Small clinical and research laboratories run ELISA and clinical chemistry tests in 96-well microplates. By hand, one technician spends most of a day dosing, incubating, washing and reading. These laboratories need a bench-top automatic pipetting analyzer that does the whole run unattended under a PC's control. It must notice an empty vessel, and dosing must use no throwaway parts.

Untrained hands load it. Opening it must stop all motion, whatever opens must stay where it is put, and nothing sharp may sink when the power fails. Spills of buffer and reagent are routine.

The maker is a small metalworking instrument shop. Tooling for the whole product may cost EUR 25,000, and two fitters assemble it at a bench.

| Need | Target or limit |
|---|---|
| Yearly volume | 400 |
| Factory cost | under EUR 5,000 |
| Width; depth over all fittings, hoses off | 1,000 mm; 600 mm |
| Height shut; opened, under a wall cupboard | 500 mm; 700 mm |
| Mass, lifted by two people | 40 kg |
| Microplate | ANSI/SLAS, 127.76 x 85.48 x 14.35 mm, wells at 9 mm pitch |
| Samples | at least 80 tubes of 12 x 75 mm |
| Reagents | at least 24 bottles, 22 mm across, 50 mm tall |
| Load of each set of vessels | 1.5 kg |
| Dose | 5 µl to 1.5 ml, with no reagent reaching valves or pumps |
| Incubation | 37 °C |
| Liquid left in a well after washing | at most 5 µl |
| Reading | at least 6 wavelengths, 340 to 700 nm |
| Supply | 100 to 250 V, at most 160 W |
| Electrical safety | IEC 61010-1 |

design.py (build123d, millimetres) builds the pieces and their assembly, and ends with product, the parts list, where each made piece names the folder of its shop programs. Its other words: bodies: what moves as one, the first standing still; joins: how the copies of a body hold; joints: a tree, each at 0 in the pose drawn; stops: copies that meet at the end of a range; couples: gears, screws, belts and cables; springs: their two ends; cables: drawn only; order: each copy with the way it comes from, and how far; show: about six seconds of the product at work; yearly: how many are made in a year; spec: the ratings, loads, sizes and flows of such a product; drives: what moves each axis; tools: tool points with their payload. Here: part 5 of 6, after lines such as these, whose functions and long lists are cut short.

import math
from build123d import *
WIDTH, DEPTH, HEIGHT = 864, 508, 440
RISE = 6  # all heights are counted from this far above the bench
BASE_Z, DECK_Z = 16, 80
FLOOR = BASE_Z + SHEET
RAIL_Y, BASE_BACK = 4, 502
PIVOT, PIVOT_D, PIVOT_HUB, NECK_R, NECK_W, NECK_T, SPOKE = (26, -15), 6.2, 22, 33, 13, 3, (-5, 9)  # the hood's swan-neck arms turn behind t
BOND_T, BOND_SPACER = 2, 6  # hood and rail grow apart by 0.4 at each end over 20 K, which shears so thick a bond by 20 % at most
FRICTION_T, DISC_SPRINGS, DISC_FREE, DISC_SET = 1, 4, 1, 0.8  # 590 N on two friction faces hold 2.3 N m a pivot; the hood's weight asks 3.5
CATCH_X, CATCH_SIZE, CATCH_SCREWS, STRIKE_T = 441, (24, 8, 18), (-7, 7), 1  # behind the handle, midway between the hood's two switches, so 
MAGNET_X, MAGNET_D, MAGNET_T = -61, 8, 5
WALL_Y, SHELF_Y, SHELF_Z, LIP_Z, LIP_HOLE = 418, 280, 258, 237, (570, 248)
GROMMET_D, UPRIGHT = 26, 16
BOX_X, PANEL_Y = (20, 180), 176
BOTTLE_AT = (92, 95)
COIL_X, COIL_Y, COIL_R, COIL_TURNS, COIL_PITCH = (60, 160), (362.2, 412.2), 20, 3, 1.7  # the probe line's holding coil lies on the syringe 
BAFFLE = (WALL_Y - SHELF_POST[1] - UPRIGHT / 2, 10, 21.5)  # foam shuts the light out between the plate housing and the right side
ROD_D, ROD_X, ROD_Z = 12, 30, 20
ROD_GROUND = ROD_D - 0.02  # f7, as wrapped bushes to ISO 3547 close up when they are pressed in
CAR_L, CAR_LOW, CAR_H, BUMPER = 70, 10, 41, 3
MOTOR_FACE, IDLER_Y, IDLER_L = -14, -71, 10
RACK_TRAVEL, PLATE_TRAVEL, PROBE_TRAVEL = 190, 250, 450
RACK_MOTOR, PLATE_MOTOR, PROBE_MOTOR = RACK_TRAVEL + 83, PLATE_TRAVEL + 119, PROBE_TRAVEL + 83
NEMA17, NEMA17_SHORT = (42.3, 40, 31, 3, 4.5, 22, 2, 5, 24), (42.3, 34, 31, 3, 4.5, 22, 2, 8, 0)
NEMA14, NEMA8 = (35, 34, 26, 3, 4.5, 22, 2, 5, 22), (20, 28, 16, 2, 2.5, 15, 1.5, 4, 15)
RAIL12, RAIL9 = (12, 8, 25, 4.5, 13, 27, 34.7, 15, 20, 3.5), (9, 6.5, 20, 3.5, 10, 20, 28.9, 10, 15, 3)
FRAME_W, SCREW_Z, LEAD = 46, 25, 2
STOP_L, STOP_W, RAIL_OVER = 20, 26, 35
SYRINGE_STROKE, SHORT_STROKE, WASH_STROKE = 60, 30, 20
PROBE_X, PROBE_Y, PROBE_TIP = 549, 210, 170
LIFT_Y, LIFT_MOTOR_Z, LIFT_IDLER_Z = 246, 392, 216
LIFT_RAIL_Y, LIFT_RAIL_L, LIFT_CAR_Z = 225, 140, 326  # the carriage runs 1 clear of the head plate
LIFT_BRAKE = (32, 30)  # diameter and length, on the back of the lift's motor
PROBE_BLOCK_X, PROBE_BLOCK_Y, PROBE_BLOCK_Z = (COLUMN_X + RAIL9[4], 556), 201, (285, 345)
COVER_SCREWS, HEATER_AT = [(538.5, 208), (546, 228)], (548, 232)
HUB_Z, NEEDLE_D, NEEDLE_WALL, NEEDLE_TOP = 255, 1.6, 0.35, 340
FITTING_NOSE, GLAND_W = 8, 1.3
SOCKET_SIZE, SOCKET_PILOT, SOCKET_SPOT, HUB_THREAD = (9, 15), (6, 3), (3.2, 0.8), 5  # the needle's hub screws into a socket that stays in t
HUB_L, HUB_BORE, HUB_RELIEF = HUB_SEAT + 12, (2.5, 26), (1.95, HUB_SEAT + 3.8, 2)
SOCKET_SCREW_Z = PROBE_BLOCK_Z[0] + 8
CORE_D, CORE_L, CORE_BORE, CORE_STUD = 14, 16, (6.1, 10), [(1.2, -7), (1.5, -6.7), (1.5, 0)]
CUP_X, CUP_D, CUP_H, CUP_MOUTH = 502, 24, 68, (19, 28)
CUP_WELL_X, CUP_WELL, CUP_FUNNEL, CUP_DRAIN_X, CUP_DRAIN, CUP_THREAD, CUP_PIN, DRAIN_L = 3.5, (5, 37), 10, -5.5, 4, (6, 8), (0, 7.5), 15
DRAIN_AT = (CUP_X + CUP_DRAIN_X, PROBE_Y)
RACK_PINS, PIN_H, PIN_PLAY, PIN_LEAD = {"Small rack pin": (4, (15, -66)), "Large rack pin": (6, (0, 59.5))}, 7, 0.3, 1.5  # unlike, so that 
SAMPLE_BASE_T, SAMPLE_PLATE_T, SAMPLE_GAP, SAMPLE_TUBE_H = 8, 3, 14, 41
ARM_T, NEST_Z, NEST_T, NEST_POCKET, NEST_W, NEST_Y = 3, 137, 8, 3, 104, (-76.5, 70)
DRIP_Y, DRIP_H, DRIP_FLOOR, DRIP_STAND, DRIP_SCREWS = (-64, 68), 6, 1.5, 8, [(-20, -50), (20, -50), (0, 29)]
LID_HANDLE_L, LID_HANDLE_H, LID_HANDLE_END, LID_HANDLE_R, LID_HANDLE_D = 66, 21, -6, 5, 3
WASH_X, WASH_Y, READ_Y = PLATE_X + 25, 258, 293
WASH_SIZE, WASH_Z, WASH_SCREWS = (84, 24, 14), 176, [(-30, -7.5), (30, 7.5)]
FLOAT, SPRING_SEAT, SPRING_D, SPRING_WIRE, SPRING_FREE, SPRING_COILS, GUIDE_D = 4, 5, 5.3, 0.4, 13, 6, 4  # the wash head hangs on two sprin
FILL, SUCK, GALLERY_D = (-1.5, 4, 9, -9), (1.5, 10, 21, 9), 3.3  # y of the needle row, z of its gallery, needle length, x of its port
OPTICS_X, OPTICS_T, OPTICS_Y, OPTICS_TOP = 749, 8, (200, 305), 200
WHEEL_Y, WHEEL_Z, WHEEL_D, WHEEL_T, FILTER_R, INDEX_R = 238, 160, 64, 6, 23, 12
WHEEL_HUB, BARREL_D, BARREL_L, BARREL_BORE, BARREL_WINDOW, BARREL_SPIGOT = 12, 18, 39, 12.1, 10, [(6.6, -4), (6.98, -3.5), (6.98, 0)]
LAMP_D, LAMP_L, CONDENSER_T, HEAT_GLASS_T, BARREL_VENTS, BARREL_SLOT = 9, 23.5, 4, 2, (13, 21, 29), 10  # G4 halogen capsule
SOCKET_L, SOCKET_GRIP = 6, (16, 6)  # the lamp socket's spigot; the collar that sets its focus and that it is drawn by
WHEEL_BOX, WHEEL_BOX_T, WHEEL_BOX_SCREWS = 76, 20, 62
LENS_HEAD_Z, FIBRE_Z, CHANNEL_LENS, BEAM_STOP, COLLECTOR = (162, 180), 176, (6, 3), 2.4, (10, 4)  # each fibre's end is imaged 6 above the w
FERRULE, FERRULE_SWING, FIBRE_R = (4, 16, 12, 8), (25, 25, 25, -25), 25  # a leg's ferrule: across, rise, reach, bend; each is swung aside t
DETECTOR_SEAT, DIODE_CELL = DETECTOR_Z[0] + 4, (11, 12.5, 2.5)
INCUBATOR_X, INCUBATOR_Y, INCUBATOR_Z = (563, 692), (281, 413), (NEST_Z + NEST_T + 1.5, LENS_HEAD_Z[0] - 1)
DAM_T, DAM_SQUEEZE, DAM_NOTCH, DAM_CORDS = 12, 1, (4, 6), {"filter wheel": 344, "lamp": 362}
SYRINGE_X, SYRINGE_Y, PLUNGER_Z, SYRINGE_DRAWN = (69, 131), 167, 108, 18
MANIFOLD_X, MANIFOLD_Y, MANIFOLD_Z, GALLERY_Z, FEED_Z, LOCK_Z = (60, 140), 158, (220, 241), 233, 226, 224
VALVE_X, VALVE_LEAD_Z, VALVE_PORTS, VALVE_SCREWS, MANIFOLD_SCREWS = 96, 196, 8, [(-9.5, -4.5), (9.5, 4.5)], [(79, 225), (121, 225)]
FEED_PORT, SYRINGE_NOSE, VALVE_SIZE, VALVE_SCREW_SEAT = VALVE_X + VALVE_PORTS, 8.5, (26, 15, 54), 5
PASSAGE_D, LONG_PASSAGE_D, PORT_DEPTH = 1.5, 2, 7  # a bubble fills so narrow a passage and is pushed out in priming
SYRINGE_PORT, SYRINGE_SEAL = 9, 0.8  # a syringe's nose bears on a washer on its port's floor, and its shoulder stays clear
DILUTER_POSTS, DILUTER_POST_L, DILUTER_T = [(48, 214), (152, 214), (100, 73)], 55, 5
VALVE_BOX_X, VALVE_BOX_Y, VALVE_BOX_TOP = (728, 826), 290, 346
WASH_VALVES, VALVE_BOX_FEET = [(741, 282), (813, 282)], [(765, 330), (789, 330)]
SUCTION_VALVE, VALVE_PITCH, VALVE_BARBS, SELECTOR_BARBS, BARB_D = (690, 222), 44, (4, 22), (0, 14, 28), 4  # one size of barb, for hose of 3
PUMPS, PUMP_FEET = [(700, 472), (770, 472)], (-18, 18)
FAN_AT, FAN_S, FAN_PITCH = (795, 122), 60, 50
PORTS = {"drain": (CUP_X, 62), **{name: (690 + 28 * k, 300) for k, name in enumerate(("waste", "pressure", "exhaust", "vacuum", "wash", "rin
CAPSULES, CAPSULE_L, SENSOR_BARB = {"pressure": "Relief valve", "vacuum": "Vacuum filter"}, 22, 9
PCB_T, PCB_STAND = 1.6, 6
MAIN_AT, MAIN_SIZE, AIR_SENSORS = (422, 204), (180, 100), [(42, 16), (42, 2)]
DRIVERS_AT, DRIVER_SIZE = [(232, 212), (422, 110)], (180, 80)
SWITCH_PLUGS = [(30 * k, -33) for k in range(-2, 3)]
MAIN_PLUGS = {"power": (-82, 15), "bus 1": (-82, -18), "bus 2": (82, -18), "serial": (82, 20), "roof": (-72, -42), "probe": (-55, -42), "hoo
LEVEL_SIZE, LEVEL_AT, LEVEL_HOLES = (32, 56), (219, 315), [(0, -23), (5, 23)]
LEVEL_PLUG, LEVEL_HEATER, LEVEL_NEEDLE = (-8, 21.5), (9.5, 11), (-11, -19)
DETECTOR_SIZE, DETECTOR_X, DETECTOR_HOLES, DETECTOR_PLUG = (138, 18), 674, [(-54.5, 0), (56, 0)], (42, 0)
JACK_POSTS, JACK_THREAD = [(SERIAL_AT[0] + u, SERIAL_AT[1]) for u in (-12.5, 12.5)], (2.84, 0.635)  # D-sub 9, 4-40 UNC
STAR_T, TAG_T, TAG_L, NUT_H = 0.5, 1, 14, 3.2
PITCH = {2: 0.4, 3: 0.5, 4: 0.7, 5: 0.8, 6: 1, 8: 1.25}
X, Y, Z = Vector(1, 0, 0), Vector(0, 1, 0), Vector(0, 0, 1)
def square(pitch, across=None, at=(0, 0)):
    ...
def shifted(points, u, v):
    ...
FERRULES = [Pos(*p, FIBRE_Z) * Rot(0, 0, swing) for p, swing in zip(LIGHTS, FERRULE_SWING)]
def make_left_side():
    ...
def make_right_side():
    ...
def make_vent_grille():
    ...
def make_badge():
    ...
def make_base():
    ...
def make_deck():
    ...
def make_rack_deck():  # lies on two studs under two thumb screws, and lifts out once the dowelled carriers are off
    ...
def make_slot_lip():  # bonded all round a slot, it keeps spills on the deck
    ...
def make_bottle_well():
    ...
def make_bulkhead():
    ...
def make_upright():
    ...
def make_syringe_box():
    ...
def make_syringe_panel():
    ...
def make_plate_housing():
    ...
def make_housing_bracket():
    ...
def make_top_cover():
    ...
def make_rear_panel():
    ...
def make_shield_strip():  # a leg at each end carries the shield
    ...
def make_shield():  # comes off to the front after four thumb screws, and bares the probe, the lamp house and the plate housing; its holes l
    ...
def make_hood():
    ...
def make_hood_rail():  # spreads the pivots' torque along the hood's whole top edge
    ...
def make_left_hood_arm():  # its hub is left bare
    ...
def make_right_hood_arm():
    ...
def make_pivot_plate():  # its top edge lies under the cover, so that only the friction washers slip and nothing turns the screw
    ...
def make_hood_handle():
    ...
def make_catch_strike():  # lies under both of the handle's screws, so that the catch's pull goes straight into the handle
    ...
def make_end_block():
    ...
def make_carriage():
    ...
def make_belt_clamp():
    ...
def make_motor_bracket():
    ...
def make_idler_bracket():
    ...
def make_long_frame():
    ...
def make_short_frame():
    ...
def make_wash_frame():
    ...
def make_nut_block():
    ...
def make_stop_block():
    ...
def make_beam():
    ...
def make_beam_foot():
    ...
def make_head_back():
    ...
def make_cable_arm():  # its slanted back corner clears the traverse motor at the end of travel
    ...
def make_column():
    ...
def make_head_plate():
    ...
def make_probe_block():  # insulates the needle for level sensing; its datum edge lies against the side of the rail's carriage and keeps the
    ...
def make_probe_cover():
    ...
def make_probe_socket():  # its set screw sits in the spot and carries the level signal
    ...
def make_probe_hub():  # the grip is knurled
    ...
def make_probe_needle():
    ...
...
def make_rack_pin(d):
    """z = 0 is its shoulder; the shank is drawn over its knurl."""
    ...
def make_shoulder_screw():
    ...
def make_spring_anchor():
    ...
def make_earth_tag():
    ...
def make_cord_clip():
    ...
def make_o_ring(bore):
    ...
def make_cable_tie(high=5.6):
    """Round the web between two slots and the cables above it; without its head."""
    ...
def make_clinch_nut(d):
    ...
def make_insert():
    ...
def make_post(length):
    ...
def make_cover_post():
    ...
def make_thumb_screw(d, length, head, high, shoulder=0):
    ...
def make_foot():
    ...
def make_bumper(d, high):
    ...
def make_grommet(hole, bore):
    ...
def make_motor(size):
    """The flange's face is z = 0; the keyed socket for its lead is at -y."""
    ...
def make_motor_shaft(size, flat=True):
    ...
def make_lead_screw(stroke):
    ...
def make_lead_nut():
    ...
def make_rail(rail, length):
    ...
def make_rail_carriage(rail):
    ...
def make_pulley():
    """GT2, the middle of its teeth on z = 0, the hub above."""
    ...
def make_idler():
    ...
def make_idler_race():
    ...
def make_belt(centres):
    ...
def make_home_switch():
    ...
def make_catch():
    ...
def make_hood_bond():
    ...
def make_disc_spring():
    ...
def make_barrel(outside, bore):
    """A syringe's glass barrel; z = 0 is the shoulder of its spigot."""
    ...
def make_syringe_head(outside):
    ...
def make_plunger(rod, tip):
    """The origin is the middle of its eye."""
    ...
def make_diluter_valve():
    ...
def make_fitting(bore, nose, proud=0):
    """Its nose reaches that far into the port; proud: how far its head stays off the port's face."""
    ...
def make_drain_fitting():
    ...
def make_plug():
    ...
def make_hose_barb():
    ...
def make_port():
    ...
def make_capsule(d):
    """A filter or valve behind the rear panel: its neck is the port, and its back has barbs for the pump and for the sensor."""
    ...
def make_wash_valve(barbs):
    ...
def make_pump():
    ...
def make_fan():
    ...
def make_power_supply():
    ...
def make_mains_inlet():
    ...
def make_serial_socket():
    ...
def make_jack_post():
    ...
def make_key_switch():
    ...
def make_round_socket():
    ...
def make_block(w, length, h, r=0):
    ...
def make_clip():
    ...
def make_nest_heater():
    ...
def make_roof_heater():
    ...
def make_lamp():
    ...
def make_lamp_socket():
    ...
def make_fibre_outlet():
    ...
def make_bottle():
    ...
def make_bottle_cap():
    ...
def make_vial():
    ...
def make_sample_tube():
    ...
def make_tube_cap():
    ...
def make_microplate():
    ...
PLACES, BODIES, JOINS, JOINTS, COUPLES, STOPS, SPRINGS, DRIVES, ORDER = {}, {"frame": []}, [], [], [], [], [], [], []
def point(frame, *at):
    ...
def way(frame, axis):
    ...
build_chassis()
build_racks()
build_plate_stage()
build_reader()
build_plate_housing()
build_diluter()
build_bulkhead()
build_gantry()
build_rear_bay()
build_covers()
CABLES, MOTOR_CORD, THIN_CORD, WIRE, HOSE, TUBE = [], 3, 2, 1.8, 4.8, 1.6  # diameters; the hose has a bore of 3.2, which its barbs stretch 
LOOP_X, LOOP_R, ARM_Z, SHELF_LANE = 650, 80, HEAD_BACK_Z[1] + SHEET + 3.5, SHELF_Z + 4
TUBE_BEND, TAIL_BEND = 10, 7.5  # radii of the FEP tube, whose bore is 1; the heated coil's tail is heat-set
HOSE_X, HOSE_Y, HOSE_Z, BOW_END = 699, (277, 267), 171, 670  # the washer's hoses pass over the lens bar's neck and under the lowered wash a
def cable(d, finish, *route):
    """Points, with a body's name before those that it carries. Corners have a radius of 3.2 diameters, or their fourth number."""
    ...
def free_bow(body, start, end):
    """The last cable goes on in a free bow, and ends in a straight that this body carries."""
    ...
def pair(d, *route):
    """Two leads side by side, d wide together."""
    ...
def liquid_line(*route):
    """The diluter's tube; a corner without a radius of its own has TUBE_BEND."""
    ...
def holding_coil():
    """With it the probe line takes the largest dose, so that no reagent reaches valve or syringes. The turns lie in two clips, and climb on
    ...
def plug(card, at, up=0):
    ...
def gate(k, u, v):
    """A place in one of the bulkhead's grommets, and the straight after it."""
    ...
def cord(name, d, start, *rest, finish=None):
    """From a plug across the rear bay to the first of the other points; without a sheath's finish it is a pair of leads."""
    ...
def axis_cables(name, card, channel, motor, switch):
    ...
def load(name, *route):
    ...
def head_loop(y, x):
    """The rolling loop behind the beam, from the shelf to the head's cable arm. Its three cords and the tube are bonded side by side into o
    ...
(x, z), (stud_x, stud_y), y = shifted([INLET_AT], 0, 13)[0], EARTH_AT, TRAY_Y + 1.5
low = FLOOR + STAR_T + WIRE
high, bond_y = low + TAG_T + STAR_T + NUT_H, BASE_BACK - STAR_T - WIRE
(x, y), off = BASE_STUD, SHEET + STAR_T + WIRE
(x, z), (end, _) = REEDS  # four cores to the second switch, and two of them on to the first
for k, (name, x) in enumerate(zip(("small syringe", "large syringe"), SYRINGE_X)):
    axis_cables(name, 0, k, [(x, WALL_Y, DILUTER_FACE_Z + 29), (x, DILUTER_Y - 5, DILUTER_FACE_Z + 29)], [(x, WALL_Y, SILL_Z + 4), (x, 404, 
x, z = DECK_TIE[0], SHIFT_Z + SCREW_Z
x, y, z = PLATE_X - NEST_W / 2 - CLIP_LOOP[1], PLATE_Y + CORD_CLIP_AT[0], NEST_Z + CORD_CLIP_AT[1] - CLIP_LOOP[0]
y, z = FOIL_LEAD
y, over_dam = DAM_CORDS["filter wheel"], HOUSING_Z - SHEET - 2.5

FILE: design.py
axis_cables("filter wheel", 1, 3, [*gate(5, 4, -5), (729, 366, over_dam), (729, y, over_dam), (800, y, over_dam), (800, 300, 130), (800, WHEEL_Y, 130), (800, WHEEL_Y, WHEEL_Z - 14)], None)
(x, y, z), index = plug(DRIVERS_AT[1], SWITCH_PLUGS[3]), WHEEL_Z + INDEX_R
for pin, colour in ((-1, "red"), (0, "white"), (1, "black")):  # the Hall switch's supply, signal and ground
    way_there = [(x, 496, 132), (731.5, 496, 132), (731.5, 496, 187), *gate(6, 6.5, -3), (732.5, 330, index), (732.5, WHEEL_Y, index)]
    cable(0.8, colour + " plastic", (x + 2 * pin, y, z), (x + 2 * pin, 496, z), *[[v + 0.7 * pin for v in p] for p in way_there], (OPTICS_X - 9, WHEEL_Y + 0.7 * pin, index + 0.7 * pin))
x = DETECTOR_X + DETECTOR_PLUG[0]
cord("detector", THIN_CORD, plug(MAIN_AT, MAIN_PLUGS["detector"]), *gate(5, -5, 0), (x, 340, 104), (x, READ_Y, 104), (x, READ_Y, DETECTOR_SEAT - PCB_T - 4), finish="grey plastic")
x, y = OPTICS_X + OPTICS_T + WHEEL_BOX_T + BARREL_L + SOCKET_GRIP[1], DAM_CORDS["lamp"]
load("lamp", *gate(5, 3, 5), (733, 380, over_dam), (733, y, over_dam), (x + 7, y, over_dam), (x + 7, WHEEL_Y, over_dam), (x + 7, WHEEL_Y, WHEEL_Z + FILTER_R), (x, WHEEL_Y, WHEEL_Z + FILTER_R))
load("dome light", *gate(7, 0, 4), (645, 380, 254.5), (645, SHELF_Y + 16, 254.5), (WIDTH / 2 + 200, SHELF_Y + 16, 254.5))
load("diluter valve", (VALVE_X, WALL_Y, VALVE_LEAD_Z), (VALVE_X, PANEL_Y - 2, VALVE_LEAD_Z))
load("fan", (750, 428, 146), (FAN_AT[0] - FAN_S / 2, 428, 146))
for name, (x, z) in zip(("wash valve", "rinse valve"), WASH_VALVES):
    load(name, (x, WALL_Y, z + VALVE_PITCH), (x, VALVE_BOX_Y + 28, z + VALVE_PITCH))
load("suction valve", (SUCTION_VALVE[0], BASE_BACK - 26, SUCTION_VALVE[1] + VALVE_PITCH))
for name, (x, y) in zip(("pressure pump", "vacuum pump"), PUMPS):
    load(name, (x - 7, y, FLOOR + 98), (x - 7, y, FLOOR + 84))
x = PROBE_BLOCK_X[1] + PCB_T + 2
y, z = shifted([LEVEL_PLUG], *LEVEL_AT)[0]
cord("probe", MOTOR_CORD, plug(MAIN_AT, MAIN_PLUGS["probe"]), (396, WALL_Y + 2, SHELF_LANE), (396, 369.5, SHELF_LANE), *head_loop(369.5, 478.5), (478.5, 232, ARM_Z), (520, 232, ARM_Z),
     (612, 232, ARM_Z, 25), (612, 225, 372, 25), "probe", (x, y, 372), (x, y, z + 4))
y, z = shifted([LEVEL_HEATER], *LEVEL_AT)[0]
pair(1.6, "probe", (x, y + 4, z), (x, 245, z), (x, 245, 369), (*HEATER_AT, 369), (*HEATER_AT, PROBE_BLOCK_Z[1] + CORE_L))
y, z = shifted([LEVEL_NEEDLE], *LEVEL_AT)[0]
cable(0.8, "white plastic", "probe", (x - 2, y, z), (x + 2, y, z), (x + 2, PROBE_BLOCK_Y - 0.5, SOCKET_SCREW_Z), (PROBE_X + 3, PROBE_BLOCK_Y - 0.5, SOCKET_SCREW_Z))

# priming bottle, diluter valve, syringes, holding coil, heated coil, needle
liquid_line((*BOTTLE_AT, FLOOR + 6), (*BOTTLE_AT, 250, 14), (FEED_PORT, 135, FEED_Z, 14), (FEED_PORT, MANIFOLD_Y - 11, FEED_Z))
liquid_line((MANIFOLD_X[0] - 11, SYRINGE_Y, GALLERY_Z), (36, SYRINGE_Y, GALLERY_Z, 12), (36, SYRINGE_Y, 265, 9), (36, COIL_Y[0], SHELF_Z + 1, COIL_R), *holding_coil(), *head_loop(COIL_Y[0], 490.5),
            (490.5, 238, ARM_Z), (520, 238, ARM_Z), (612, 238, ARM_Z, 22), (612, 238, 376, 22), "probe", (556, 236, 376), (556, 236, 360))
liquid_line("probe", (552.5, 225.6, 360), (552.5, 225.6, 368, TAIL_BEND), (PROBE_X, PROBE_Y, 368, TAIL_BEND), (PROBE_X, PROBE_Y, NEEDLE_TOP))
# The pumps reach the bottles outside through the relief valve and the filter, and the vacuum pump blows out through a port of its own.
# Wash or rinse passes the selector and the wash valve to the fill needles; the suction needles pass their valve to the waste bottle. No hose has a branch.
port = {name: (x, BASE_BACK - (CAPSULE_L if name in CAPSULES else 16), z) for name, (x, z) in PORTS.items()}
for name, (x, y), aside in (("pressure", PUMPS[0], -10), ("vacuum", PUMPS[1], -10), ("exhaust", PUMPS[1], 10)):
    cable(HOSE, "clear", (x + 17, y + aside, FLOOR + 42), (x + 17, y + aside, 200), (port[name][0], 462, 260), (port[name][0], 462, port[name][2]), port[name])
for name, sensor in zip(CAPSULES, AIR_SENSORS):
    cord(name + " sensor", 3, plug(MAIN_AT, sensor), (*port[name][:2], port[name][2] + SENSOR_BARB), finish="clear")
inlet, outlet = [(WASH_VALVES[0][0], VALVE_BOX_Y + 36, WASH_VALVES[0][1] + v) for v in VALVE_BARBS[::-1]]
rinse, common, wash = [(WASH_VALVES[1][0], VALVE_BOX_Y + 36, WASH_VALVES[1][1] + v) for v in SELECTOR_BARBS]
for name, end in (("wash", wash), ("rinse", rinse)):
    cable(HOSE, "clear", port[name], (port[name][0], 440, port[name][2]), (end[0], 380, end[2]), end)
cable(HOSE, "clear", common, (common[0], 360, common[2]), (inlet[0], 360, inlet[2]), inlet)
x, y, (low, high) = SUCTION_VALVE[0], BASE_BACK - 34, [SUCTION_VALVE[1] + v for v in VALVE_BARBS]
cable(HOSE, "clear", port["waste"], (x, 446, port["waste"][2]), (x, 446, high), (x, y, high))
for start, v, aside, (_, level, _, u) in (([outlet, (outlet[0], 440, outlet[2]), (728, 440, 230), (728, 440, 194)], 2, 7, FILL), ([(x, y, low), (x, 446, low), (x, 446, 186), (722, 446, 186)], -4, 0, SUCK)):
    cable(HOSE, "blue plastic" if aside else "clear", *start, *gate(6, -3, v), (722, 335, 175 + v), (722, 297 + aside, 175 + v), *[(HOSE_X - aside, at + aside, HOSE_Z) for at in HOSE_Y])
    free_bow("comb", *[(at, 240, WASH_Z + level) for at in (BOW_END, WASH_X + u + 9)])
cable(HOSE, "clear", (*DRAIN_AT, DECK_Z - DRAIN_L), (*DRAIN_AT, 44), (CUP_X, 380, 44), (CUP_X, 452, 44), (CUP_X, 474, port["drain"][2]), port["drain"])
for place, lane, (u, v), x in zip(FERRULES, (13.4, 11, 8.6, -7.5), ((1.1, 1.1), (1.1, -1.1), (-1.1, 1.1), (-1.1, -1.1)), (714.5, 714.5, 712.5, 712.5)):  # no bend of the light guide is tighter than FIBRE_R
    start, end, heading = (WHEEL_Y + u, WHEEL_Z + FILTER_R + v), point(place, FERRULE[2], 0, FERRULE[1]), way(place, X)
    turn = end + heading * (READ_Y + lane - end.Y) / heading.Y
    cable(THIN_CORD, "black plastic", (OPTICS_X - 9, *start), (x, *start, FIBRE_R), (x - 1.5 * (lane < 0), turn.Y, turn.Z, FIBRE_R), (*turn, FIBRE_R), tuple(end))


# ================================================================ the product
SLIDE_MOTOR = "NEMA stepper motor 17, 42 x 40, D shaft 5, 0.40 N m, 1.3 A"
LIFT_MOTOR = "NEMA stepper motor 14, 35 x 34, D shaft 5, 0.18 N m, 0.8 A, with a spring-closed brake 32 x 30, 0.2 N m, 24 V 5 W"
WHEEL_MOTOR = "NEMA stepper motor 8, 20 x 28, round shaft 4, 0.016 N m, 0.6 A"
LONG_SCREW, SHORT_SCREW = (f"lead screw stepper motor 17 x 34, Tr8 x 2, {s + 40} long, 1.3 A" for s in (SYRINGE_STROKE, SHORT_STROKE))
LONG_RAIL, SHORT_RAIL, WASH_RAIL = (f"profile rail and carriage miniature 12, stainless, {s + RAIL_OVER} long" for s in (SYRINGE_STROKE, SHORT_STROKE, WASH_STROKE))
LIFT_RAIL = f"profile rail and carriage miniature 9, {LIFT_RAIL_L} long"
IDLER = "GT2 idler pulley on ball bearings, bore 5"
SMALL_SYRINGE, LARGE_SYRINGE = (f"glass pump syringe {size}, stroke 60, PTFE tip, M6" for size in ("50 ul", "2.5 ml"))
LAMP = "halogen lamp 6 V 10 W in its collared ceramic G4 socket"
BOTTLE, SAMPLE_TUBE = "square media bottle 1 l with a drilled cap", "sample tube 2 ml with an open screw cap"


def copies(name, piece):
    return [Pos(0, 0, RISE) * place * piece for place in PLACES[name]]


def unit(name, material, finish, grams, **more):
    return {"bought": name, "material": material, "finish": finish, "grams": grams, **more}


def thread(d, start, end, male=False, pitch=None):
    return {"male": male, "d": d, "pitch": pitch or PITCH[d], "from": list(start), "to": list(end)}


def motor_threads(size):
    return [thread(size[3], (u, v, 0), (u, v, -size[4])) for u, v in square(size[2])]


def carriage_threads(rail):
    return [thread(3, (u, v, rail[4]), (u, v, rail[4] - rail[9])) for u, v in square(rail[8], rail[7])]


def post_threads(length):
    return [thread(4, (0, 0, 0), (0, 0, 10)), thread(4, (0, 0, length), (0, 0, length - 10))]


def valve_threads():
    return [thread(4, (0, 0, z), (0, 6, z)) for z in (0, VALVE_PITCH)]


def under_probe(y):
    """How far a carrier moves to bring a row at y under the needle."""
    return PROBE_Y - y


if __name__ == "__main__":
    assembly = Compound(children=[
        *copies("Base", make_base()),  # Base
        *copies("Carriage", make_carriage()),  # Carriage
        *copies("Belt clamp", make_belt_clamp()),  # Belt clamp
        *copies("End block", make_end_block()),  # End block
        *copies("Motor bracket", make_motor_bracket()),  # Motor bracket
        *copies("Idler bracket", make_idler_bracket()),  # Idler bracket
        *copies("Bottle well", make_bottle_well()),  # Bottle well
        *copies("Deck", make_deck()),  # Deck
        *copies("Wash cup", make_wash_cup()),  # Wash cup
        *copies("Cup foot", make_cup_foot()),  # Cup foot
        *copies("Badge", make_badge()),  # Badge
        *copies("Rack deck", make_rack_deck()),  # Rack deck
        *copies("Slot lip", make_slot_lip()),  # Slot lip
        *copies("Housing bracket", make_housing_bracket()),  # Housing bracket
        *copies("Rack fin", make_rack_fin()),  # Rack fin
        *copies("Rack carrier", make_rack_carrier()),  # Rack carrier
        *copies("Reagent rack", make_reagent_rack()),  # Reagent rack
        *copies("Sample base", make_sample_base()),  # Sample base
        *copies("Sample plate", make_sample_plate()),  # Sample plate
        *copies("Short frame", make_short_frame()),  # Short frame
        *copies("Wash frame", make_wash_frame()),  # Wash frame
        *copies("Nut block", make_nut_block()),  # Nut block
        *copies("Stop block", make_stop_block()),  # Stop block
        *copies("Cable mast", make_cable_mast()),  # Cable mast
        *copies("Nest arm", make_nest_arm()),  # Nest arm
        *copies("Drip tray", make_drip_tray()),  # Drip tray
        *copies("Nest riser", make_nest_riser()),  # Nest riser
        *copies("Nest", make_nest()),  # Nest
        *copies("Priming trough", make_priming_trough()),  # Priming trough
        *copies("Optics wall", make_optics_wall()),  # Optics wall
        *copies("Wash arm", make_wash_arm()),  # Wash arm
        *copies("Wash manifold", make_wash_manifold()),  # Wash manifold
        *copies("Fill needle", make_fill_needle()),  # Fill needle
        *copies("Suction needle", make_suction_needle()),  # Suction needle
        *copies("Float spring", make_float_spring()),  # Float spring
        *copies("Detector bar", make_detector_bar()),  # Detector bar
        *copies("Detector board", make_detector_board()),  # Detector board
        *copies("Lens bar", make_lens_bar()),  # Lens bar
        *copies("Incubator roof", make_incubator_roof()),  # Incubator roof
        *copies("Wheel housing", make_wheel_housing()),  # Wheel housing
        *copies("Filter wheel", make_filter_wheel()),  # Filter wheel
        *copies("Lamp barrel", make_lamp_barrel()),  # Lamp barrel
        *copies("Plate housing", make_plate_housing()),  # Plate housing
        *copies("Plate frame", make_plate_frame()),  # Plate frame
        *copies("Parking frame", make_parking_frame()),  # Parking frame
        *copies("Lid handle", make_lid_handle()),  # Lid handle
        *copies("Plate lid", make_plate_lid()),  # Plate lid
        *copies("Reader cover", make_reader_cover()),  # Reader cover
        *copies("Washer cover", make_washer_cover()),  # Washer cover
        *copies("Lamp house", make_lamp_house()),  # Lamp house
        *copies("Front dam", make_front_dam()),  # Front dam
        *copies("Rear dam", make_rear_dam()),  # Rear dam
        *copies("Upright", make_upright()),  # Upright
        *copies("Diluter plate", make_diluter_plate()),  # Diluter plate
        *copies("Long frame", make_long_frame()),  # Long frame
        *copies("Plunger finger", make_plunger_finger()),  # Plunger finger
        *copies("Diluter manifold", make_diluter_manifold()),  # Diluter manifold
        *copies("Syringe panel", make_syringe_panel()),  # Syringe panel
        *copies("Syringe box", make_syringe_box()),  # Syringe box
        *copies("Bulkhead", make_bulkhead()),  # Bulkhead
        *copies("Valve box", make_valve_box()),  # Valve box
        *copies("Beam", make_beam()),  # Beam
        *copies("Beam foot", make_beam_foot()),  # Beam foot
        *copies("Column", make_column()),  # Column
        *copies("Head back", make_head_back()),  # Head back
        *copies("Probe block", make_probe_block()),  # Probe block
        *copies("Probe socket", make_probe_socket()),  # Probe socket
        *copies("Heater core", make_heater_core()),  # Heater core
        *copies("Level board", make_level_board()),  # Level board
        *copies("Probe hub", make_probe_hub()),  # Probe hub
        *copies("Probe needle", make_probe_needle()),  # Probe needle
        *copies("Probe nozzle", make_probe_nozzle()),  # Probe nozzle
        *copies("Probe cover", make_probe_cover()),  # Probe cover
        *copies("Head plate", make_head_plate()),  # Head plate
        *copies("Cable arm", make_cable_arm()),  # Cable arm
        *copies("Lift spring", make_lift_spring()),  # Lift spring
        *copies("Electronics tray", make_electronics_tray()),  # Electronics tray
        *copies("Main board", make_main_board()),  # Main board
        *copies("Driver board", make_driver_board()),  # Driver board
        *copies("Rear panel", make_rear_panel()),  # Rear panel
        *copies("Top cover", make_top_cover()),  # Top cover
        *copies("Left hood arm", make_left_hood_arm()),  # Left hood arm
        *copies("Right hood arm", make_right_hood_arm()),  # Right hood arm
        *copies("Pivot plate", make_pivot_plate()),  # Pivot plate
        *copies("Shield strip", make_shield_strip()),  # Shield strip
        *copies("Shield", make_shield()),  # Shield
        *copies("Hood", make_hood()),  # Hood
        *copies("Hood rail", make_hood_rail()),  # Hood rail
        *copies("Hood handle", make_hood_handle()),  # Hood handle
        *copies("Catch strike", make_catch_strike()),  # Catch strike
        *copies("Left side", make_left_side()),  # Left side
        *copies("Right side", make_right_side()),  # Right side
        *copies("Vent grille", make_vent_grille()),  # Vent grille
        *copies("Clinch nut M4", make_clinch_nut(4)),  # Clinch nut M4
        *copies("Foot", make_foot()),  # Foot
        *copies("Earth stud", make_pin(4, 16, 0.1)),  # Earth stud
        *copies("Earth tag", make_earth_tag()),  # Earth tag
        *copies("Serrated washer", make_ring(8, 4.3, STAR_T)),  # Serrated washer
        *copies("Nut M4", make_nut(4, 7, NUT_H)),  # Nut M4
        *copies("Bush", make_ring(ROD_D + 2, ROD_D + 0.04, 12)),  # Bush
        *copies("Grooved pin 3x16", make_grooved_pin(3, 16)),  # Grooved pin 3x16
        *copies("Bumper", make_bumper(10, BUMPER)),  # Bumper
        *copies("Home switch", make_home_switch()),  # Home switch
        *copies("Rack rod", make_pin(ROD_GROUND, RACK_TRAVEL + 96, 0.5)),  # Rack rod
        *copies("Slide motor", make_motor(NEMA17)),  # Slide motor
        *copies("Slide shaft", make_motor_shaft(NEMA17)),  # Slide shaft
        *copies("Pulley", make_pulley()),  # Pulley
        *copies("Idler", make_idler()),  # Idler
        *copies("Idler race", make_idler_race()),  # Idler race
        *copies("Rack belt", make_belt(RACK_MOTOR - IDLER_Y)),  # Rack belt
        *copies("Plate rod", make_pin(ROD_GROUND, PLATE_TRAVEL + 96, 0.5)),  # Plate rod
        *copies("Plate belt", make_belt(PLATE_MOTOR - IDLER_Y)),  # Plate belt
        *copies("Deck post", make_post(60)),  # Deck post
        *copies("Cup pin", make_pin(3, 6)),  # Cup pin
        *copies("Drain fitting", make_drain_fitting()),  # Drain fitting
        *copies("Hood catch", make_catch()),  # Hood catch
        *copies("Thin nut M8", make_nut(8, 13, 4)),  # Thin nut M8
        *copies("Hood switch", make_block(28, 6, 6, 1)),  # Hood switch
        *copies("Cable tie", make_cable_tie()),  # Cable tie
        *copies("Deck thumb screw", make_thumb_screw(4, 8, 14, 4)),  # Deck thumb screw
        *copies("Small rack pin", make_rack_pin(RACK_PINS["Small rack pin"][0])),  # Small rack pin
        *copies("Large rack pin", make_rack_pin(RACK_PINS["Large rack pin"][0])),  # Large rack pin
        *copies("Reagent vial", make_vial()),  # Reagent vial
        *copies("Rack spacer", make_ring(5, 3.2, SAMPLE_GAP)),  # Rack spacer
        *copies("Sample tube", make_sample_tube()),  # Sample tube
        *copies("Yellow cap", make_tube_cap()),  # Yellow cap
        *copies("Red cap", make_tube_cap()),  # Red cap
        *copies("Blue cap", make_tube_cap()),  # Blue cap
        *copies("Short rail carriage", make_rail_carriage(RAIL12)),  # Short rail carriage
        *copies("Short rail", make_rail(RAIL12, SHORT_STROKE + RAIL_OVER)),  # Short rail
        *copies("Short screw motor", make_motor(NEMA17_SHORT)),  # Short screw motor
        *copies("Short lead screw", make_lead_screw(SHORT_STROKE)),  # Short lead screw
        *copies("Short lead nut", make_lead_nut()),  # Short lead nut
        *copies("Grooved pin 3x20", make_grooved_pin(3, 20)),  # Grooved pin 3x20
        *copies("Tray spacer", make_ring(6, 3.2, DRIP_STAND)),  # Tray spacer
        *copies("Nest heater", make_nest_heater()),  # Nest heater
        *copies("Cord clip", make_cord_clip()),  # Cord clip
        *copies("Microplate", make_microplate()),  # Microplate
        *copies("Wash rail carriage", make_rail_carriage(RAIL12)),  # Wash rail carriage
        *copies("Wash rail", make_rail(RAIL12, WASH_STROKE + RAIL_OVER)),  # Wash rail
        *copies("Fibre inlet", make_pin(6, 17)),  # Fibre inlet
        *copies("Index switch", make_pin(5, 17)),  # Index switch
        *copies("Hose elbow", make_hose_barb()),  # Hose elbow
        *copies("Washer thumb screw", make_thumb_screw(3, 5, 10, 2, SPRING_SEAT + FLOAT + ARM_T)),  # Washer thumb screw
        *copies("Collector lens", make_pin(*COLLECTOR)),  # Collector lens
        *copies("Channel lens", make_pin(*CHANNEL_LENS)),  # Channel lens
        *copies("Fibre outlet", make_fibre_outlet()),  # Fibre outlet
        *copies("Cover post", make_cover_post()),  # Cover post
        *copies("Insulating washer", make_ring(7, 3.2, LENS_HEAD_Z[0] - INCUBATOR_Z[1])),  # Insulating washer
        *copies("Roof heater", make_roof_heater()),  # Roof heater
        *copies("Wheel motor", make_motor(NEMA8)),  # Wheel motor
        *copies("Wheel shaft", make_motor_shaft(NEMA8, flat=False)),  # Wheel shaft
        *copies("Filter", make_pin(12.5, 4, 0.2)),  # Filter
        *copies("Index magnet", make_pin(3, 2, 0.1)),  # Index magnet
        *copies("Condenser lens", make_pin(12, CONDENSER_T, 0.5)),  # Condenser lens
        *copies("Heat glass", make_pin(12, HEAT_GLASS_T, 0.2)),  # Heat glass
        *copies("Lamp socket", make_lamp_socket()),  # Lamp socket
        *copies("Lamp", make_lamp()),  # Lamp
        *copies("Clinch nut M3", make_clinch_nut(3)),  # Clinch nut M3
        *copies("Lid nut", make_nut(3, 5.5, 2.4)),  # Lid nut
        *copies("Cover thumb screw", make_thumb_screw(3, 6, 10, 4)),  # Cover thumb screw
        *copies("Long rail carriage", make_rail_carriage(RAIL12)),  # Long rail carriage
        *copies("Long rail", make_rail(RAIL12, SYRINGE_STROKE + RAIL_OVER)),  # Long rail
        *copies("Long screw motor", make_motor(NEMA17_SHORT)),  # Long screw motor
        *copies("Long lead screw", make_lead_screw(SYRINGE_STROKE)),  # Long lead screw
        *copies("Long lead nut", make_lead_nut()),  # Long lead nut
        *copies("Diluter post", make_post(DILUTER_POST_L)),  # Diluter post
        *copies("Diluter valve", make_diluter_valve()),  # Diluter valve
        *copies("Washer M2", make_ring(5, 2.2, 0.3)),  # Washer M2
        *copies("O-ring 5x1", make_o_ring(5)),  # O-ring 5x1
        *copies("Tube fitting", make_fitting(TUBE, PORT_DEPTH, 1)),  # Tube fitting

        *copies("Port plug", make_plug()),  # Port plug
        *copies("Syringe seal", make_ring(4.9, PASSAGE_D, SYRINGE_SEAL)),  # Syringe seal
        *copies("Small grommet", make_grommet(8, 4)),  # Small grommet
        *copies("Small barrel", make_barrel(6.5, 1.03)),  # Small barrel
        *copies("Small syringe head", make_syringe_head(6.5)),  # Small syringe head
        *copies("Small plunger", make_plunger(0.9, 1.02)),  # Small plunger
        *copies("Large barrel", make_barrel(10, 7.28)),  # Large barrel
        *copies("Large syringe head", make_syringe_head(10)),  # Large syringe head
        *copies("Large plunger", make_plunger(4, 7.26)),  # Large plunger
        *copies("Shoulder screw", make_shoulder_screw()),  # Shoulder screw
        *copies("Grommet", make_grommet(GROMMET_D, 20)),  # Grommet
        *copies("Fan", make_fan()),  # Fan
        *copies("Dome light", make_block(400, 10, 3)),  # Dome light
        *copies("Wash valve", make_wash_valve(VALVE_BARBS)),  # Wash valve
        *copies("Selector valve", make_wash_valve(SELECTOR_BARBS)),  # Selector valve
        *copies("Traverse rod", make_pin(ROD_GROUND, PROBE_TRAVEL + 96, 0.5)),  # Traverse rod
        *copies("Traverse belt", make_belt(PROBE_MOTOR - IDLER_Y)),  # Traverse belt
        *copies("Lift rail carriage", make_rail_carriage(RAIL9)),  # Lift rail carriage
        *copies("Lift rail", make_rail(RAIL9, LIFT_RAIL_L)),  # Lift rail
        *copies("Grooved pin 4x14", make_grooved_pin(4, 14)),  # Grooved pin 4x14
        *copies("Lift motor", make_motor(NEMA14)),  # Lift motor
        *copies("Lift shaft", make_motor_shaft(NEMA14)),  # Lift shaft
        *copies("Lift brake", make_pin(*LIFT_BRAKE)),  # Lift brake
        *copies("Spring anchor", make_spring_anchor()),  # Spring anchor
        *copies("O-ring 1.5x1", make_o_ring(1.5)),  # O-ring 1.5x1
        *copies("Probe fitting", make_fitting(NEEDLE_D + 0.1, FITTING_NOSE)),  # Probe fitting
        *copies("Probe heater", make_pin(6, 10)),  # Probe heater
        *copies("Heated coil", make_ring(17.3, 14.1, 14)),  # Heated coil
        *copies("Lift belt", make_belt(LIFT_MOTOR_Z - LIFT_IDLER_Z)),  # Lift belt
        *copies("Needle tag", make_ring(6, 3.2, 0.5)),  # Needle tag
        *copies("Nut M3", make_nut(3, 5.5, 2.4)),  # Nut M3
        *copies("Pump", make_pump()),  # Pump
        *copies("Board standoff", make_ring(4.2, 3, 8)),  # Board standoff
        *copies("Board rest", make_bumper(12, PCB_STAND)),  # Board rest
        *copies("Power supply", make_power_supply()),  # Power supply
        *copies("Mains inlet", make_mains_inlet()),  # Mains inlet
        *copies("Bottle port", make_port()),  # Bottle port
        *copies("Relief valve", make_capsule(24)),  # Relief valve
        *copies("Vacuum filter", make_capsule(32)),  # Vacuum filter
        *copies("Sensor socket", make_round_socket()),  # Sensor socket
        *copies("Key switch", make_key_switch()),  # Key switch
        *copies("Socket nut", make_nut(12, 15, 2.5)),  # Socket nut
        *copies("Serial socket", make_serial_socket()),  # Serial socket
        *copies("Jack post", make_jack_post()),  # Jack post
        *copies("Jack nut", make_nut(JACK_THREAD[0], 4.75, 1.6)),  # Jack nut
        *copies("Priming bottle", make_bottle()),  # Priming bottle
        *copies("Bottle cap", make_bottle_cap()),  # Bottle cap
        *copies("Shield stud", make_pin(3, 8, 0.1)),  # Shield stud
        *copies("Shield screw", make_thumb_screw(3, 8, 12, 2.5)),  # Shield screw
        *copies("Clinch nut M6", make_clinch_nut(6)),  # Clinch nut M6
        *copies("Friction washer", make_ring(PIVOT_HUB, 6.4, FRICTION_T)),  # Friction washer
        *copies("Disc spring", make_disc_spring()),  # Disc spring
        *copies("Pivot screw", make_screw("Button", 6, 16)),  # Pivot screw
        *copies("Hood magnet", make_pin(MAGNET_D, MAGNET_T, 0.1)),  # Hood magnet
        *copies("Hood bond", make_hood_bond()),  # Hood bond
        *copies("Bond spacer", make_bumper(BOND_SPACER, BOND_T)),  # Bond spacer
        *copies("Tube clip", make_clip()),  # Tube clip
        *copies("Light baffle", make_block(*BAFFLE)),  # Light baffle
        *copies("Side screw", make_screw("Countersunk", 4, 16)),  # Side screw
        *copies("Insert M4", make_insert()),  # Insert M4
        *copies("Button screw M3x10", make_screw("Button", 3, 10)),  # Button screw M3x10
        *copies("Button screw M3x20", make_screw("Button", 3, 20)),  # Button screw M3x20
        *copies("Button screw M3x30", make_screw("Button", 3, 30)),  # Button screw M3x30
        *copies("Button screw M3x5", make_screw("Button", 3, 5)),  # Button screw M3x5
        *copies("Button screw M3x6", make_screw("Button", 3, 6)),  # Button screw M3x6
        *copies("Button screw M3x8", make_screw("Button", 3, 8)),  # Button screw M3x8
        *copies("Button screw M4x10", make_screw("Button", 4, 10)),  # Button screw M4x10
        *copies("Button screw M4x12", make_screw("Button", 4, 12)),  # Button screw M4x12
        *copies("Button screw M4x16", make_screw("Button", 4, 16)),  # Button screw M4x16
        *copies("Button screw M4x8", make_screw("Button", 4, 8)),  # Button screw M4x8
        *copies("Button screw M5x16", make_screw("Button", 5, 16)),  # Button screw M5x16
        *copies("Cap screw M2x20", make_screw("Cap", 2, 20)),  # Cap screw M2x20
        *copies("Cap screw M2x6", make_screw("Cap", 2, 6)),  # Cap screw M2x6
        *copies("Cap screw M3x10", make_screw("Cap", 3, 10)),  # Cap screw M3x10
        *copies("Cap screw M3x40", make_screw("Cap", 3, 40)),  # Cap screw M3x40
        *copies("Cap screw M3x8", make_screw("Cap", 3, 8)),  # Cap screw M3x8
        *copies("Cap screw M4x16", make_screw("Cap", 4, 16)),  # Cap screw M4x16
        *copies("Cap screw M4x25", make_screw("Cap", 4, 25)),  # Cap screw M4x25
        *copies("Countersunk screw M3x12", make_screw("Countersunk", 3, 12)),  # Countersunk screw M3x12
        *copies("Countersunk screw M3x20", make_screw("Countersunk", 3, 20)),  # Countersunk screw M3x20
        *copies("Countersunk screw M3x30", make_screw("Countersunk", 3, 30)),  # Countersunk screw M3x30
        *copies("Countersunk screw M3x8", make_screw("Countersunk", 3, 8)),  # Countersunk screw M3x8
        *copies("Countersunk screw M4x12", make_screw("Countersunk", 4, 12)),  # Countersunk screw M4x12
        *copies("Countersunk screw M4x14", make_screw("Countersunk", 4, 14)),  # Countersunk screw M4x14
        *copies("Pan screw M3x8", make_screw("Pan", 3, 8)),  # Pan screw M3x8
        *copies("Pan screw M4x10", make_screw("Pan", 4, 10)),  # Pan screw M4x10
        *copies("Pan screw M4x6", make_screw("Pan", 4, 6)),  # Pan screw M4x6
        *copies("Set screw M3x10", make_screw("Set", 3, 10)),  # Set screw M3x10
        *copies("Set screw M3x4", make_screw("Set", 3, 4)),  # Set screw M3x4
        *copies("Set screw M3x6", make_screw("Set", 3, 6)),  # Set screw M3x6
        *copies("Set screw M4x6", make_screw("Set", 4, 6)),  # Set screw M4x6
        *copies("Set screw M4x8", make_screw("Set", 4, 8)),  # Set screw M4x8
    ])

product = {
    "name": "Automated pipetting analyzer workstation",
    "yearly": 400,
    "pieces": {
        "Base": {"folder": "base", "material": "aluminium 5052-H32", "finish": "#f3f2ee paint"},
        "Carriage": {"folder": "carriage", "material": "aluminium 6061-T6", "finish": "aluminium"},
        "Belt clamp": {"folder": "belt_clamp", "material": "aluminium 6061-T6", "finish": "aluminium"},
        "End block": {"folder": "end_block", "material": "aluminium 6061-T6", "finish": "aluminium"},
        "Motor bracket": {"folder": "motor_bracket", "material": "aluminium 6063-T6", "finish": "aluminium"},
        "Idler bracket": {"folder": "idler_bracket", "material": "aluminium 6063-T6", "finish": "aluminium"},
        "Bottle well": {"folder": "bottle_well", "material": "aluminium 5052-H32", "finish": "#f3f2ee paint"},
        "Deck": {"folder": "deck", "material": "aluminium 5052-H32", "finish": "#f3f2ee paint"},
        "Wash cup": {"folder": "wash_cup", "material": "acrylic", "finish": "clear"},
        "Cup foot": {"folder": "cup_foot", "material": "stainless steel 316", "finish": "stainless steel"},
        "Badge": {"folder": "badge", "material": "ABS", "finish": "#1c4f9c plastic"},
        "Rack deck": {"folder": "rack_deck", "material": "aluminium 5052-H32", "finish": "#f3f2ee paint"},
        "Slot lip": {"folder": "slot_lip", "material": "ABS", "finish": "#f3f2ee plastic"},
        "Housing bracket": {"folder": "housing_bracket", "material": "aluminium 6063-T6", "finish": "aluminium"},
        "Rack fin": {"folder": "rack_fin", "material": "aluminium 6061-T6", "finish": "aluminium"},
        "Rack carrier": {"folder": "rack_carrier", "material": "aluminium 5052-H32", "finish": "aluminium"},
        "Reagent rack": {"folder": "reagent_rack", "material": "HDPE", "finish": "#ebe5d6 plastic"},
        "Sample base": {"folder": "sample_base", "material": "acrylic", "finish": "#d8cfbc plastic"},
        "Sample plate": {"folder": "sample_plate", "material": "acrylic", "finish": "#3a2418 plastic"},
        "Short frame": {"folder": "short_frame", "material": "aluminium 6063-T6", "finish": "aluminium"},
        "Wash frame": {"folder": "wash_frame", "material": "aluminium 6063-T6", "finish": "aluminium"},
        "Nut block": {"folder": "nut_block", "material": "aluminium 6061-T6", "finish": "aluminium"},
        "Stop block": {"folder": "stop_block", "material": "aluminium 6061-T6", "finish": "aluminium"},
        "Cable mast": {"folder": "cable_mast", "material": "aluminium 5052-H32", "finish": "aluminium"},
        "Nest arm": {"folder": "nest_arm", "material": "stainless steel 304", "finish": "stainless steel"},
        "Drip tray": {"folder": "drip_tray", "material": "acetal (POM)", "finish": "black plastic"},
        "Nest riser": {"folder": "nest_riser", "material": "phenolic laminate", "finish": "dark brown plastic"},
        "Nest": {"folder": "nest", "material": "aluminium 6061-T6", "finish": "black anodised aluminium"},
        "Priming trough": {"folder": "priming_trough", "material": "HDPE", "finish": "black plastic"},
        "Optics wall": {"folder": "optics_wall", "material": "aluminium 6061-T6", "finish": "black anodised aluminium"},
        "Wash arm": {"folder": "wash_arm", "material": "aluminium 5052-H32", "finish": "aluminium"},
        "Wash manifold": {"folder": "wash_manifold", "material": "acrylic", "finish": "white plastic"},
        "Fill needle": {"folder": "fill_needle", "material": "stainless steel 316", "finish": "stainless steel"},
        "Suction needle": {"folder": "suction_needle", "material": "stainless steel 316", "finish": "stainless steel"},
        "Float spring": {"folder": "float_spring", "material": "stainless steel 304", "finish": "stainless steel"},
        "Detector bar": {"folder": "detector_bar", "material": "aluminium 6061-T6", "finish": "black anodised aluminium"},
        "Detector board": {"folder": "detector_board", "material": "FR4", "finish": "green plastic"},
        "Lens bar": {"folder": "lens_bar", "material": "aluminium 6061-T6", "finish": "black anodised aluminium"},
        "Incubator roof": {"folder": "incubator_roof", "material": "aluminium 5052-H32", "finish": "black anodised aluminium"},
        "Wheel housing": {"folder": "wheel_housing", "material": "aluminium 6061-T6", "finish": "black anodised aluminium"},
        "Filter wheel": {"folder": "filter_wheel", "material": "aluminium 6061-T6", "finish": "black anodised aluminium"},
        "Lamp barrel": {"folder": "lamp_barrel", "material": "aluminium 6061-T6", "finish": "black anodised aluminium"},
        "Plate housing": {"folder": "plate_housing", "material": "aluminium 5052-H32", "finish": "#f3f2ee paint"},
        "Plate frame": {"folder": "plate_frame", "material": "ABS", "finish": "black plastic"},
        "Parking frame": {"folder": "parking_frame", "material": "ABS", "finish": "black plastic"},
        "Lid handle": {"folder": "lid_handle", "material": "stainless steel 304", "finish": "black paint", "threads": [thread(3, (0, s * LID_HANDLE_L / 2, -6), (0, s * LID_HANDLE_L / 2, 6), True) for s in (-1, 1)]},
        "Plate lid": {"folder": "plate_lid", "material": "acrylic", "finish": "#17120f plastic"},
        "Reader cover": {"folder": "reader_cover", "material": "ABS", "finish": "black plastic"},
        "Washer cover": {"folder": "washer_cover", "material": "aluminium 5052-H32", "finish": "black paint"},
        "Lamp house": {"folder": "lamp_house", "material": "aluminium 5052-H32", "finish": "black paint"},
        "Front dam": {"folder": "front_dam", "material": "foam", "finish": "black rubber"},
        "Rear dam": {"folder": "rear_dam", "material": "foam", "finish": "black rubber"},
        "Upright": {"folder": "upright", "material": "aluminium 6061-T6", "finish": "aluminium"},
        "Diluter plate": {"folder": "diluter_plate", "material": "aluminium 5052-H32", "finish": "aluminium"},
        "Long frame": {"folder": "long_frame", "material": "aluminium 6063-T6", "finish": "aluminium"},
        "Plunger finger": {"folder": "plunger_finger", "material": "aluminium 6061-T6", "finish": "black anodised aluminium"},
        "Diluter manifold": {"folder": "diluter_manifold", "material": "acetal (POM)", "finish": "white plastic"},
        "Syringe panel": {"folder": "syringe_panel", "material": "aluminium 5052-H32", "finish": "#f3f2ee paint"},
        "Syringe box": {"folder": "syringe_box", "material": "aluminium 5052-H32", "finish": "#d9d6cd paint"},
        "Bulkhead": {"folder": "bulkhead", "material": "aluminium 5052-H32", "finish": "#d9d6cd paint"},
        "Valve box": {"folder": "valve_box", "material": "aluminium 5052-H32", "finish": "#d9d6cd paint"},
        "Beam": {"folder": "beam", "material": "aluminium 6061-T6", "finish": "#123c8c anodised aluminium"},
        "Beam foot": {"folder": "beam_foot", "material": "aluminium 6063-T6", "finish": "aluminium"},
        "Column": {"folder": "column", "material": "aluminium 6061-T6", "finish": "black anodised aluminium"},
        "Head back": {"folder": "head_back", "material": "aluminium 6061-T6", "finish": "black anodised aluminium"},
        "Probe block": {"folder": "probe_block", "material": "acetal (POM)", "finish": "white plastic"},
        "Probe socket": {"folder": "probe_socket", "material": "stainless steel 303", "finish": "stainless steel"},
        "Heater core": {"folder": "heater_core", "material": "aluminium 6061-T6", "finish": "aluminium", "threads": [thread(3, (0, 0, 0), (0, 0, CORE_STUD[0][1]), True)]},
        "Level board": {"folder": "level_board", "material": "FR4", "finish": "green plastic"},
        "Probe hub": {"folder": "probe_hub", "material": "stainless steel 316", "finish": "stainless steel", "threads": [thread(HUB_THREAD, (0, 0, HUB_RELIEF[1] + HUB_RELIEF[2] / 2), (0, 0, HUB_L), True)]},
        "Probe needle": {"folder": "probe_needle", "material": "stainless steel 316", "finish": "stainless steel"},
        "Probe nozzle": {"folder": "probe_nozzle", "material": "stainless steel 316", "finish": "stainless steel"},
        "Probe cover": {"folder": "probe_cover", "material": "ABS", "finish": "#dcd9d0 plastic"},
        "Head plate": {"folder": "head_plate", "material": "aluminium 5052-H32", "finish": "#d9d6cd paint"},
        "Cable arm": {"folder": "cable_arm", "material": "aluminium 5052-H32", "finish": "aluminium"},
        "Lift spring": {"folder": "lift_spring", "material": "stainless steel 304", "finish": "stainless steel"},
        "Electronics tray": {"folder": "electronics_tray", "material": "aluminium 5052-H32", "finish": "aluminium"},
        "Main board": {"folder": "main_board", "material": "FR4", "finish": "green plastic"},
        "Driver board": {"folder": "driver_board", "material": "FR4", "finish": "green plastic"},
        "Rear panel": {"folder": "rear_panel", "material": "aluminium 5052-H32", "finish": "#f3f2ee paint"},
        "Top cover": {"folder": "top_cover", "material": "aluminium 5052-H32", "finish": "#f3f2ee paint"},
        "Left hood arm": {"folder": "left_hood_arm", "material": "stainless steel 304", "finish": "#f3f2ee paint"},
        "Right hood arm": {"folder": "right_hood_arm", "material": "stainless steel 304", "finish": "#f3f2ee paint"},
        "Pivot plate": {"folder": "pivot_plate", "material": "stainless steel 304", "finish": "stainless steel"},
        "Shield strip": {"folder": "shield_strip", "material": "aluminium 5052-H32", "finish": "#d9d6cd paint"},
        "Shield": {"folder": "shield", "material": "acrylic", "finish": "#5e4426 clear"},
        "Hood": {"folder": "hood", "material": "acrylic", "finish": "#5e4426 clear"},
        "Hood rail": {"folder": "hood_rail", "material": "aluminium 6061-T6", "finish": "#f3f2ee paint"},
        "Hood handle": {"folder": "hood_handle", "material": "aluminium 6061-T6", "finish": "#2c3236 anodised aluminium"},
        "Catch strike": {"folder": "catch_strike", "material": "stainless steel 430", "finish": "stainless steel"},
        "Left side": {"folder": "left_side", "material": "ABS", "finish": "#f3f2ee plastic"},
        "Right side": {"folder": "right_side", "material": "ABS", "finish": "#f3f2ee plastic"},
        "Vent grille": {"folder": "vent_grille", "material": "ABS", "finish": "#26282b plastic"},
        "Clinch nut M4": {"bought": "CLINCH M4"},
        "Foot": unit("screw-on rubber foot 25 x 22 with a steel washer inside", "rubber", "black rubber", 11),
        "Earth stud": {"bought": "STUD M4x16"},
        "Earth tag": unit("ring terminal for M4, 1 mm2", "copper", "tin", 0.4),
        "Serrated washer": unit("serrated lock washer DIN 6798 A for M4", "stainless steel 301", "stainless steel", 0.1),
        "Nut M4": {"bought": "ISO4032 M4"},
        "Bush": unit("wrapped composite bush 12 x 14 x 12", "PTFE-lined bronze", "bronze", 3.7),
        "Grooved pin 3x16": unit("grooved pin ISO 8745 3 x 16", "stainless steel 303", "stainless steel", 0.9),
        "Bumper": {"bought": "FOOT 10x3"},
        "Home switch": unit("slotted optical switch with plug, slot 5, 5 V", "PBT", "black plastic", 3),
        "Rack rod": unit("ground stainless shaft 12 f7 x 286, induction hardened", "stainless steel 420", "ground steel", 251),
        "Slide motor": unit(SLIDE_MOTOR, "laminated steel", "black paint", 271, threads=motor_threads(NEMA17)),
        "Slide shaft": unit(SLIDE_MOTOR, "steel", "ground steel", 9),
        "Pulley": unit("GT2 drive pulley with hub and one set screw, 20 teeth, bore 5", "aluminium 6061", "aluminium", 6, threads=[thread(3, (0, 2.5, 8), (0, 8, 8))]),
        "Idler": unit(IDLER, "aluminium 6061", "aluminium", 4),
        "Idler race": unit(IDLER, "bearing steel", "steel", 2),
        "Rack belt": unit("timing belt GT2, 6 wide, 728 long", "rubber", "black rubber", 5.3, flexible=True),
        "Plate rod": unit("ground stainless shaft 12 f7 x 346, induction hardened", "stainless steel 420", "ground steel", 304),
        "Plate belt": unit("timing belt GT2, 6 wide, 920 long", "rubber", "black rubber", 6.7, flexible=True),
        "Deck post": unit("hexagon spacer M4 x 60, female both ends", "brass", "nickel", 19, threads=post_threads(60)),
        "Cup pin": {"bought": "ISO2338 3x6", "finish": "stainless steel"},
        "Drain fitting": unit("hose barb M6 for 3.2 bore hose", "PVC", "white plastic", 1, threads=[thread(6, (0, 0, 0), (0, 0, -8), True)]),
        "Hood catch": unit("neodymium magnetic catch, 20 N, with two M3 inserts", "PA6", "black plastic", 9, threads=[thread(3, (u, 0, 0), (u, 0, 6)) for u in CATCH_SCREWS]),
        "Thin nut M8": {"bought": "ISO4035 M8", "finish": "stainless steel"},
        "Hood switch": unit("reed switch in a flat case, 5 V", "ABS", "black plastic", 2),
        "Cable tie": unit("cable tie 2.5 x 100", "PA66", "white plastic", 0.2, flexible=True),
        "Deck thumb screw": unit("knurled screw M4 x 8 with a plastic head", "steel", "black plastic", 2, threads=[thread(4, (0, 0, 0), (0, 0, -8), True)]),
        "Small rack pin": unit("coned locating pin, head 4 x 7, knurled shank 3", "stainless steel 303", "stainless steel", 0.7),
        "Large rack pin": unit("coned locating pin, head 6 x 7, knurled shank 3", "stainless steel 303", "stainless steel", 1.4),
        "Reagent vial": unit("reagent bottle 10 ml", "HDPE", "#dfe4e8 plastic", 4, prop=True),
        "Rack spacer": unit("spacer tube 5 x 3.2 x 14", "brass", "nickel", 1.4),
        "Sample tube": unit(SAMPLE_TUBE, "PP", "clear", 1.2, prop=True),
        "Yellow cap": unit(SAMPLE_TUBE, "PP", "#e0b52a plastic", 0.4, prop=True),
        "Red cap": unit(SAMPLE_TUBE, "PP", "#c8342c plastic", 0.4, prop=True),
        "Blue cap": unit(SAMPLE_TUBE, "PP", "#24506e plastic", 0.4, prop=True),
        "Short rail carriage": unit(SHORT_RAIL, "hardened steel", "steel", 34, threads=carriage_threads(RAIL12)),
        "Short rail": unit(SHORT_RAIL, "hardened steel", "ground steel", 42),
        "Short screw motor": unit(SHORT_SCREW, "laminated steel", "black paint", 200, threads=motor_threads(NEMA17_SHORT)),
        "Short lead screw": unit(SHORT_SCREW, "stainless steel 304", "rolled steel", 37, threads=[thread(8, (0, 0, 3), (0, 0, SHORT_STROKE + 40), True, LEAD)]),
        "Short lead nut": unit(SHORT_SCREW, "brass", "brass", 14, threads=[thread(8, (0, 0, -3.5), (0, 0, 11.5), pitch=LEAD)]),
        "Grooved pin 3x20": unit("grooved pin ISO 8745 3 x 20", "stainless steel 303", "stainless steel", 1.1),
        "Tray spacer": unit("spacer tube 6 x 3.2 x 8", "stainless steel 303", "stainless steel", 1.3),
        "Nest heater": unit("foil heater 24 V 20 W with thermistor and thermal fuse", "polyimide", "orange plastic", 3),
        "Cord clip": unit("P-clip 3.2 for an M3 screw", "PA66", "white plastic", 0.2),
        "Microplate": unit("microplate, 96 flat wells, ANSI/SLAS", "PS", "clear", 45, prop=True),
        "Wash rail carriage": unit(WASH_RAIL, "hardened steel", "steel", 34, threads=carriage_threads(RAIL12)),
        "Wash rail": unit(WASH_RAIL, "hardened steel", "ground steel", 36),
        "Fibre inlet": unit("common ferrule of a four-leg quartz light guide", "stainless steel 303", "stainless steel", 3),
        "Index switch": unit("Hall switch in a threaded plastic barrel M5, 5 V", "PBT", "black plastic", 1, threads=[thread(5, (0, 0, 0), (0, 0, 17), True)]),
        "Hose elbow": unit("swivel hose elbow M3 for 3.2 bore hose", "PA66", "blue plastic", 1, threads=[thread(3, (0, 0, 0), (0, 0, -3.5), True)]),
        "Washer thumb screw": unit("knurled shoulder screw 4 x 12, M3", "stainless steel 303", "stainless steel", 2.6, threads=[thread(3, (0, 0, 0), (0, 0, -5), True)]),
        "Collector lens": unit("lens 10, f 10", "fused silica glass", "clear", 0.6),
        "Channel lens": unit("lens 6, f 6", "fused silica glass", "clear", 0.2),
        "Fibre outlet": unit("right-angle leg ferrule of a four-leg quartz light guide, its fibres heat-formed to the bend", "stainless steel 303", "stainless steel", 1.6),
        "Cover post": unit("hexagon spacer M3 x 20, male and female", "brass", "nickel", 4, threads=[thread(3, (0, 0, 0), (0, 0, -6), True), thread(3, (0, 0, 20), (0, 0, 12))]),
        "Insulating washer": unit("ground insulating washer 7 x 3.2 x 1", "FR4", "green plastic", 0.06),
        "Roof heater": unit("foil heater 24 V 12 W with thermistor and thermal fuse", "polyimide", "orange plastic", 6),
        "Wheel motor": unit(WHEEL_MOTOR, "laminated steel", "black paint", 56, threads=motor_threads(NEMA8)),
        "Wheel shaft": unit(WHEEL_MOTOR, "steel", "ground steel", 4),
        "Filter": unit("interference filter 12.5, band 10 nm, 340 to 700 nm", "glass", "#5b3fa0 clear", 1.3),
        "Index magnet": {"bought": "MAGNET 3x2"},
        "Condenser lens": unit("condenser lens 12, f 10", "fused silica glass", "clear", 1),
        "Heat glass": unit("heat-absorbing glass KG1, toughened, 12 x 2", "glass", "clear", 0.6),
        "Lamp socket": unit(LAMP, "ceramic", "white plastic", 5),
        "Lamp": unit(LAMP, "glass", "clear", 1),
        "Clinch nut M3": {"bought": "CLINCH M3"},
        "Lid nut": {"bought": "ISO4032 M3", "finish": "blackened steel"},
        "Cover thumb screw": unit("knurled screw M3 x 6", "stainless steel 303", "stainless steel", 2.6, threads=[thread(3, (0, 0, 0), (0, 0, -6), True)]),
        "Long rail carriage": unit(LONG_RAIL, "hardened steel", "steel", 34, threads=carriage_threads(RAIL12)),
        "Long rail": unit(LONG_RAIL, "hardened steel", "ground steel", 62),
        "Long screw motor": unit(LONG_SCREW, "laminated steel", "black paint", 200, threads=motor_threads(NEMA17_SHORT)),
        "Long lead screw": unit(LONG_SCREW, "stainless steel 304", "rolled steel", 48, threads=[thread(8, (0, 0, 3), (0, 0, SYRINGE_STROKE + 40), True, LEAD)]),
        "Long lead nut": unit(LONG_SCREW, "brass", "brass", 14, threads=[thread(8, (0, 0, -3.5), (0, 0, 11.5), pitch=LEAD)]),
        "Diluter post": unit("hexagon spacer M4 x 55, female both ends", "brass", "nickel", 17, threads=post_threads(DILUTER_POST_L)),
        "Diluter valve": unit("3/2 rocker isolation solenoid valve, manifold mount with its gasket, 24 V 2.5 W", "PEEK", "white plastic", 55, threads=[thread(2, (u, v, 0), (u, v, -5)) for u, v in VALVE_SCREWS]),
        "Washer M2": {"bought": "ISO7089 M2", "finish": "stainless steel"},
        "O-ring 5x1": {"bought": "ORING 5x1", "material": "rubber EPDM"},
        "Tube fitting": unit("flangeless fitting M5 for 1.6 tube, with its ferrule, for a flat-bottom port", "PEEK", "black plastic", 1, threads=[thread(5, (0, 0, 0), (0, 0, -5), True)]),
        "Port plug": unit("plug M5 for a flat-bottom port", "PEEK", "black plastic", 1, threads=[thread(5, (0, 0, 0), (0, 0, -5), True)]),
        "Syringe seal": unit("syringe sealing washer 4.9 x 1.5 x 0.8", "PTFE", "white plastic", 0.03),
        "Small grommet": unit("open grommet, bore 4, for a hole of 8", "rubber", "black rubber", 0.3),
        "Small barrel": unit(SMALL_SYRINGE, "glass", "clear", 5),
        "Small syringe head": unit(SMALL_SYRINGE, "stainless steel 316", "stainless steel", 7, threads=[thread(6, (0, 0, 0), (0, 0, 7), True)]),
        "Small plunger": unit(SMALL_SYRINGE, "stainless steel 316", "stainless steel", 3),
        "Large barrel": unit(LARGE_SYRINGE, "glass", "clear", 6),
        "Large syringe head": unit(LARGE_SYRINGE, "stainless steel 316", "stainless steel", 14, threads=[thread(6, (0, 0, 0), (0, 0, 7), True)]),
        "Large plunger": unit(LARGE_SYRINGE, "stainless steel 316", "stainless steel", 10),
        "Shoulder screw": unit("shoulder screw 4 x 10, M3", "stainless steel 303", "stainless steel", 2, threads=[thread(3, (0, 0, -1.5), (0, 0, -7), True)]),
        "Grommet": unit("open grommet, bore 20, for a hole of 26", "rubber", "black rubber", 2),
        "Fan": unit("fan 60 x 15, 24 V 2 W", "PBT", "black plastic", 40),
        "Dome light": unit("LED light bar 24 V 4 W", "PC", "white plastic", 25),
        "Wash valve": unit("2/2 isolation solenoid valve, normally closed, with barbs for 3.2 bore hose, 24 V 3 W", "PPS", "black plastic", 95, threads=valve_threads()),
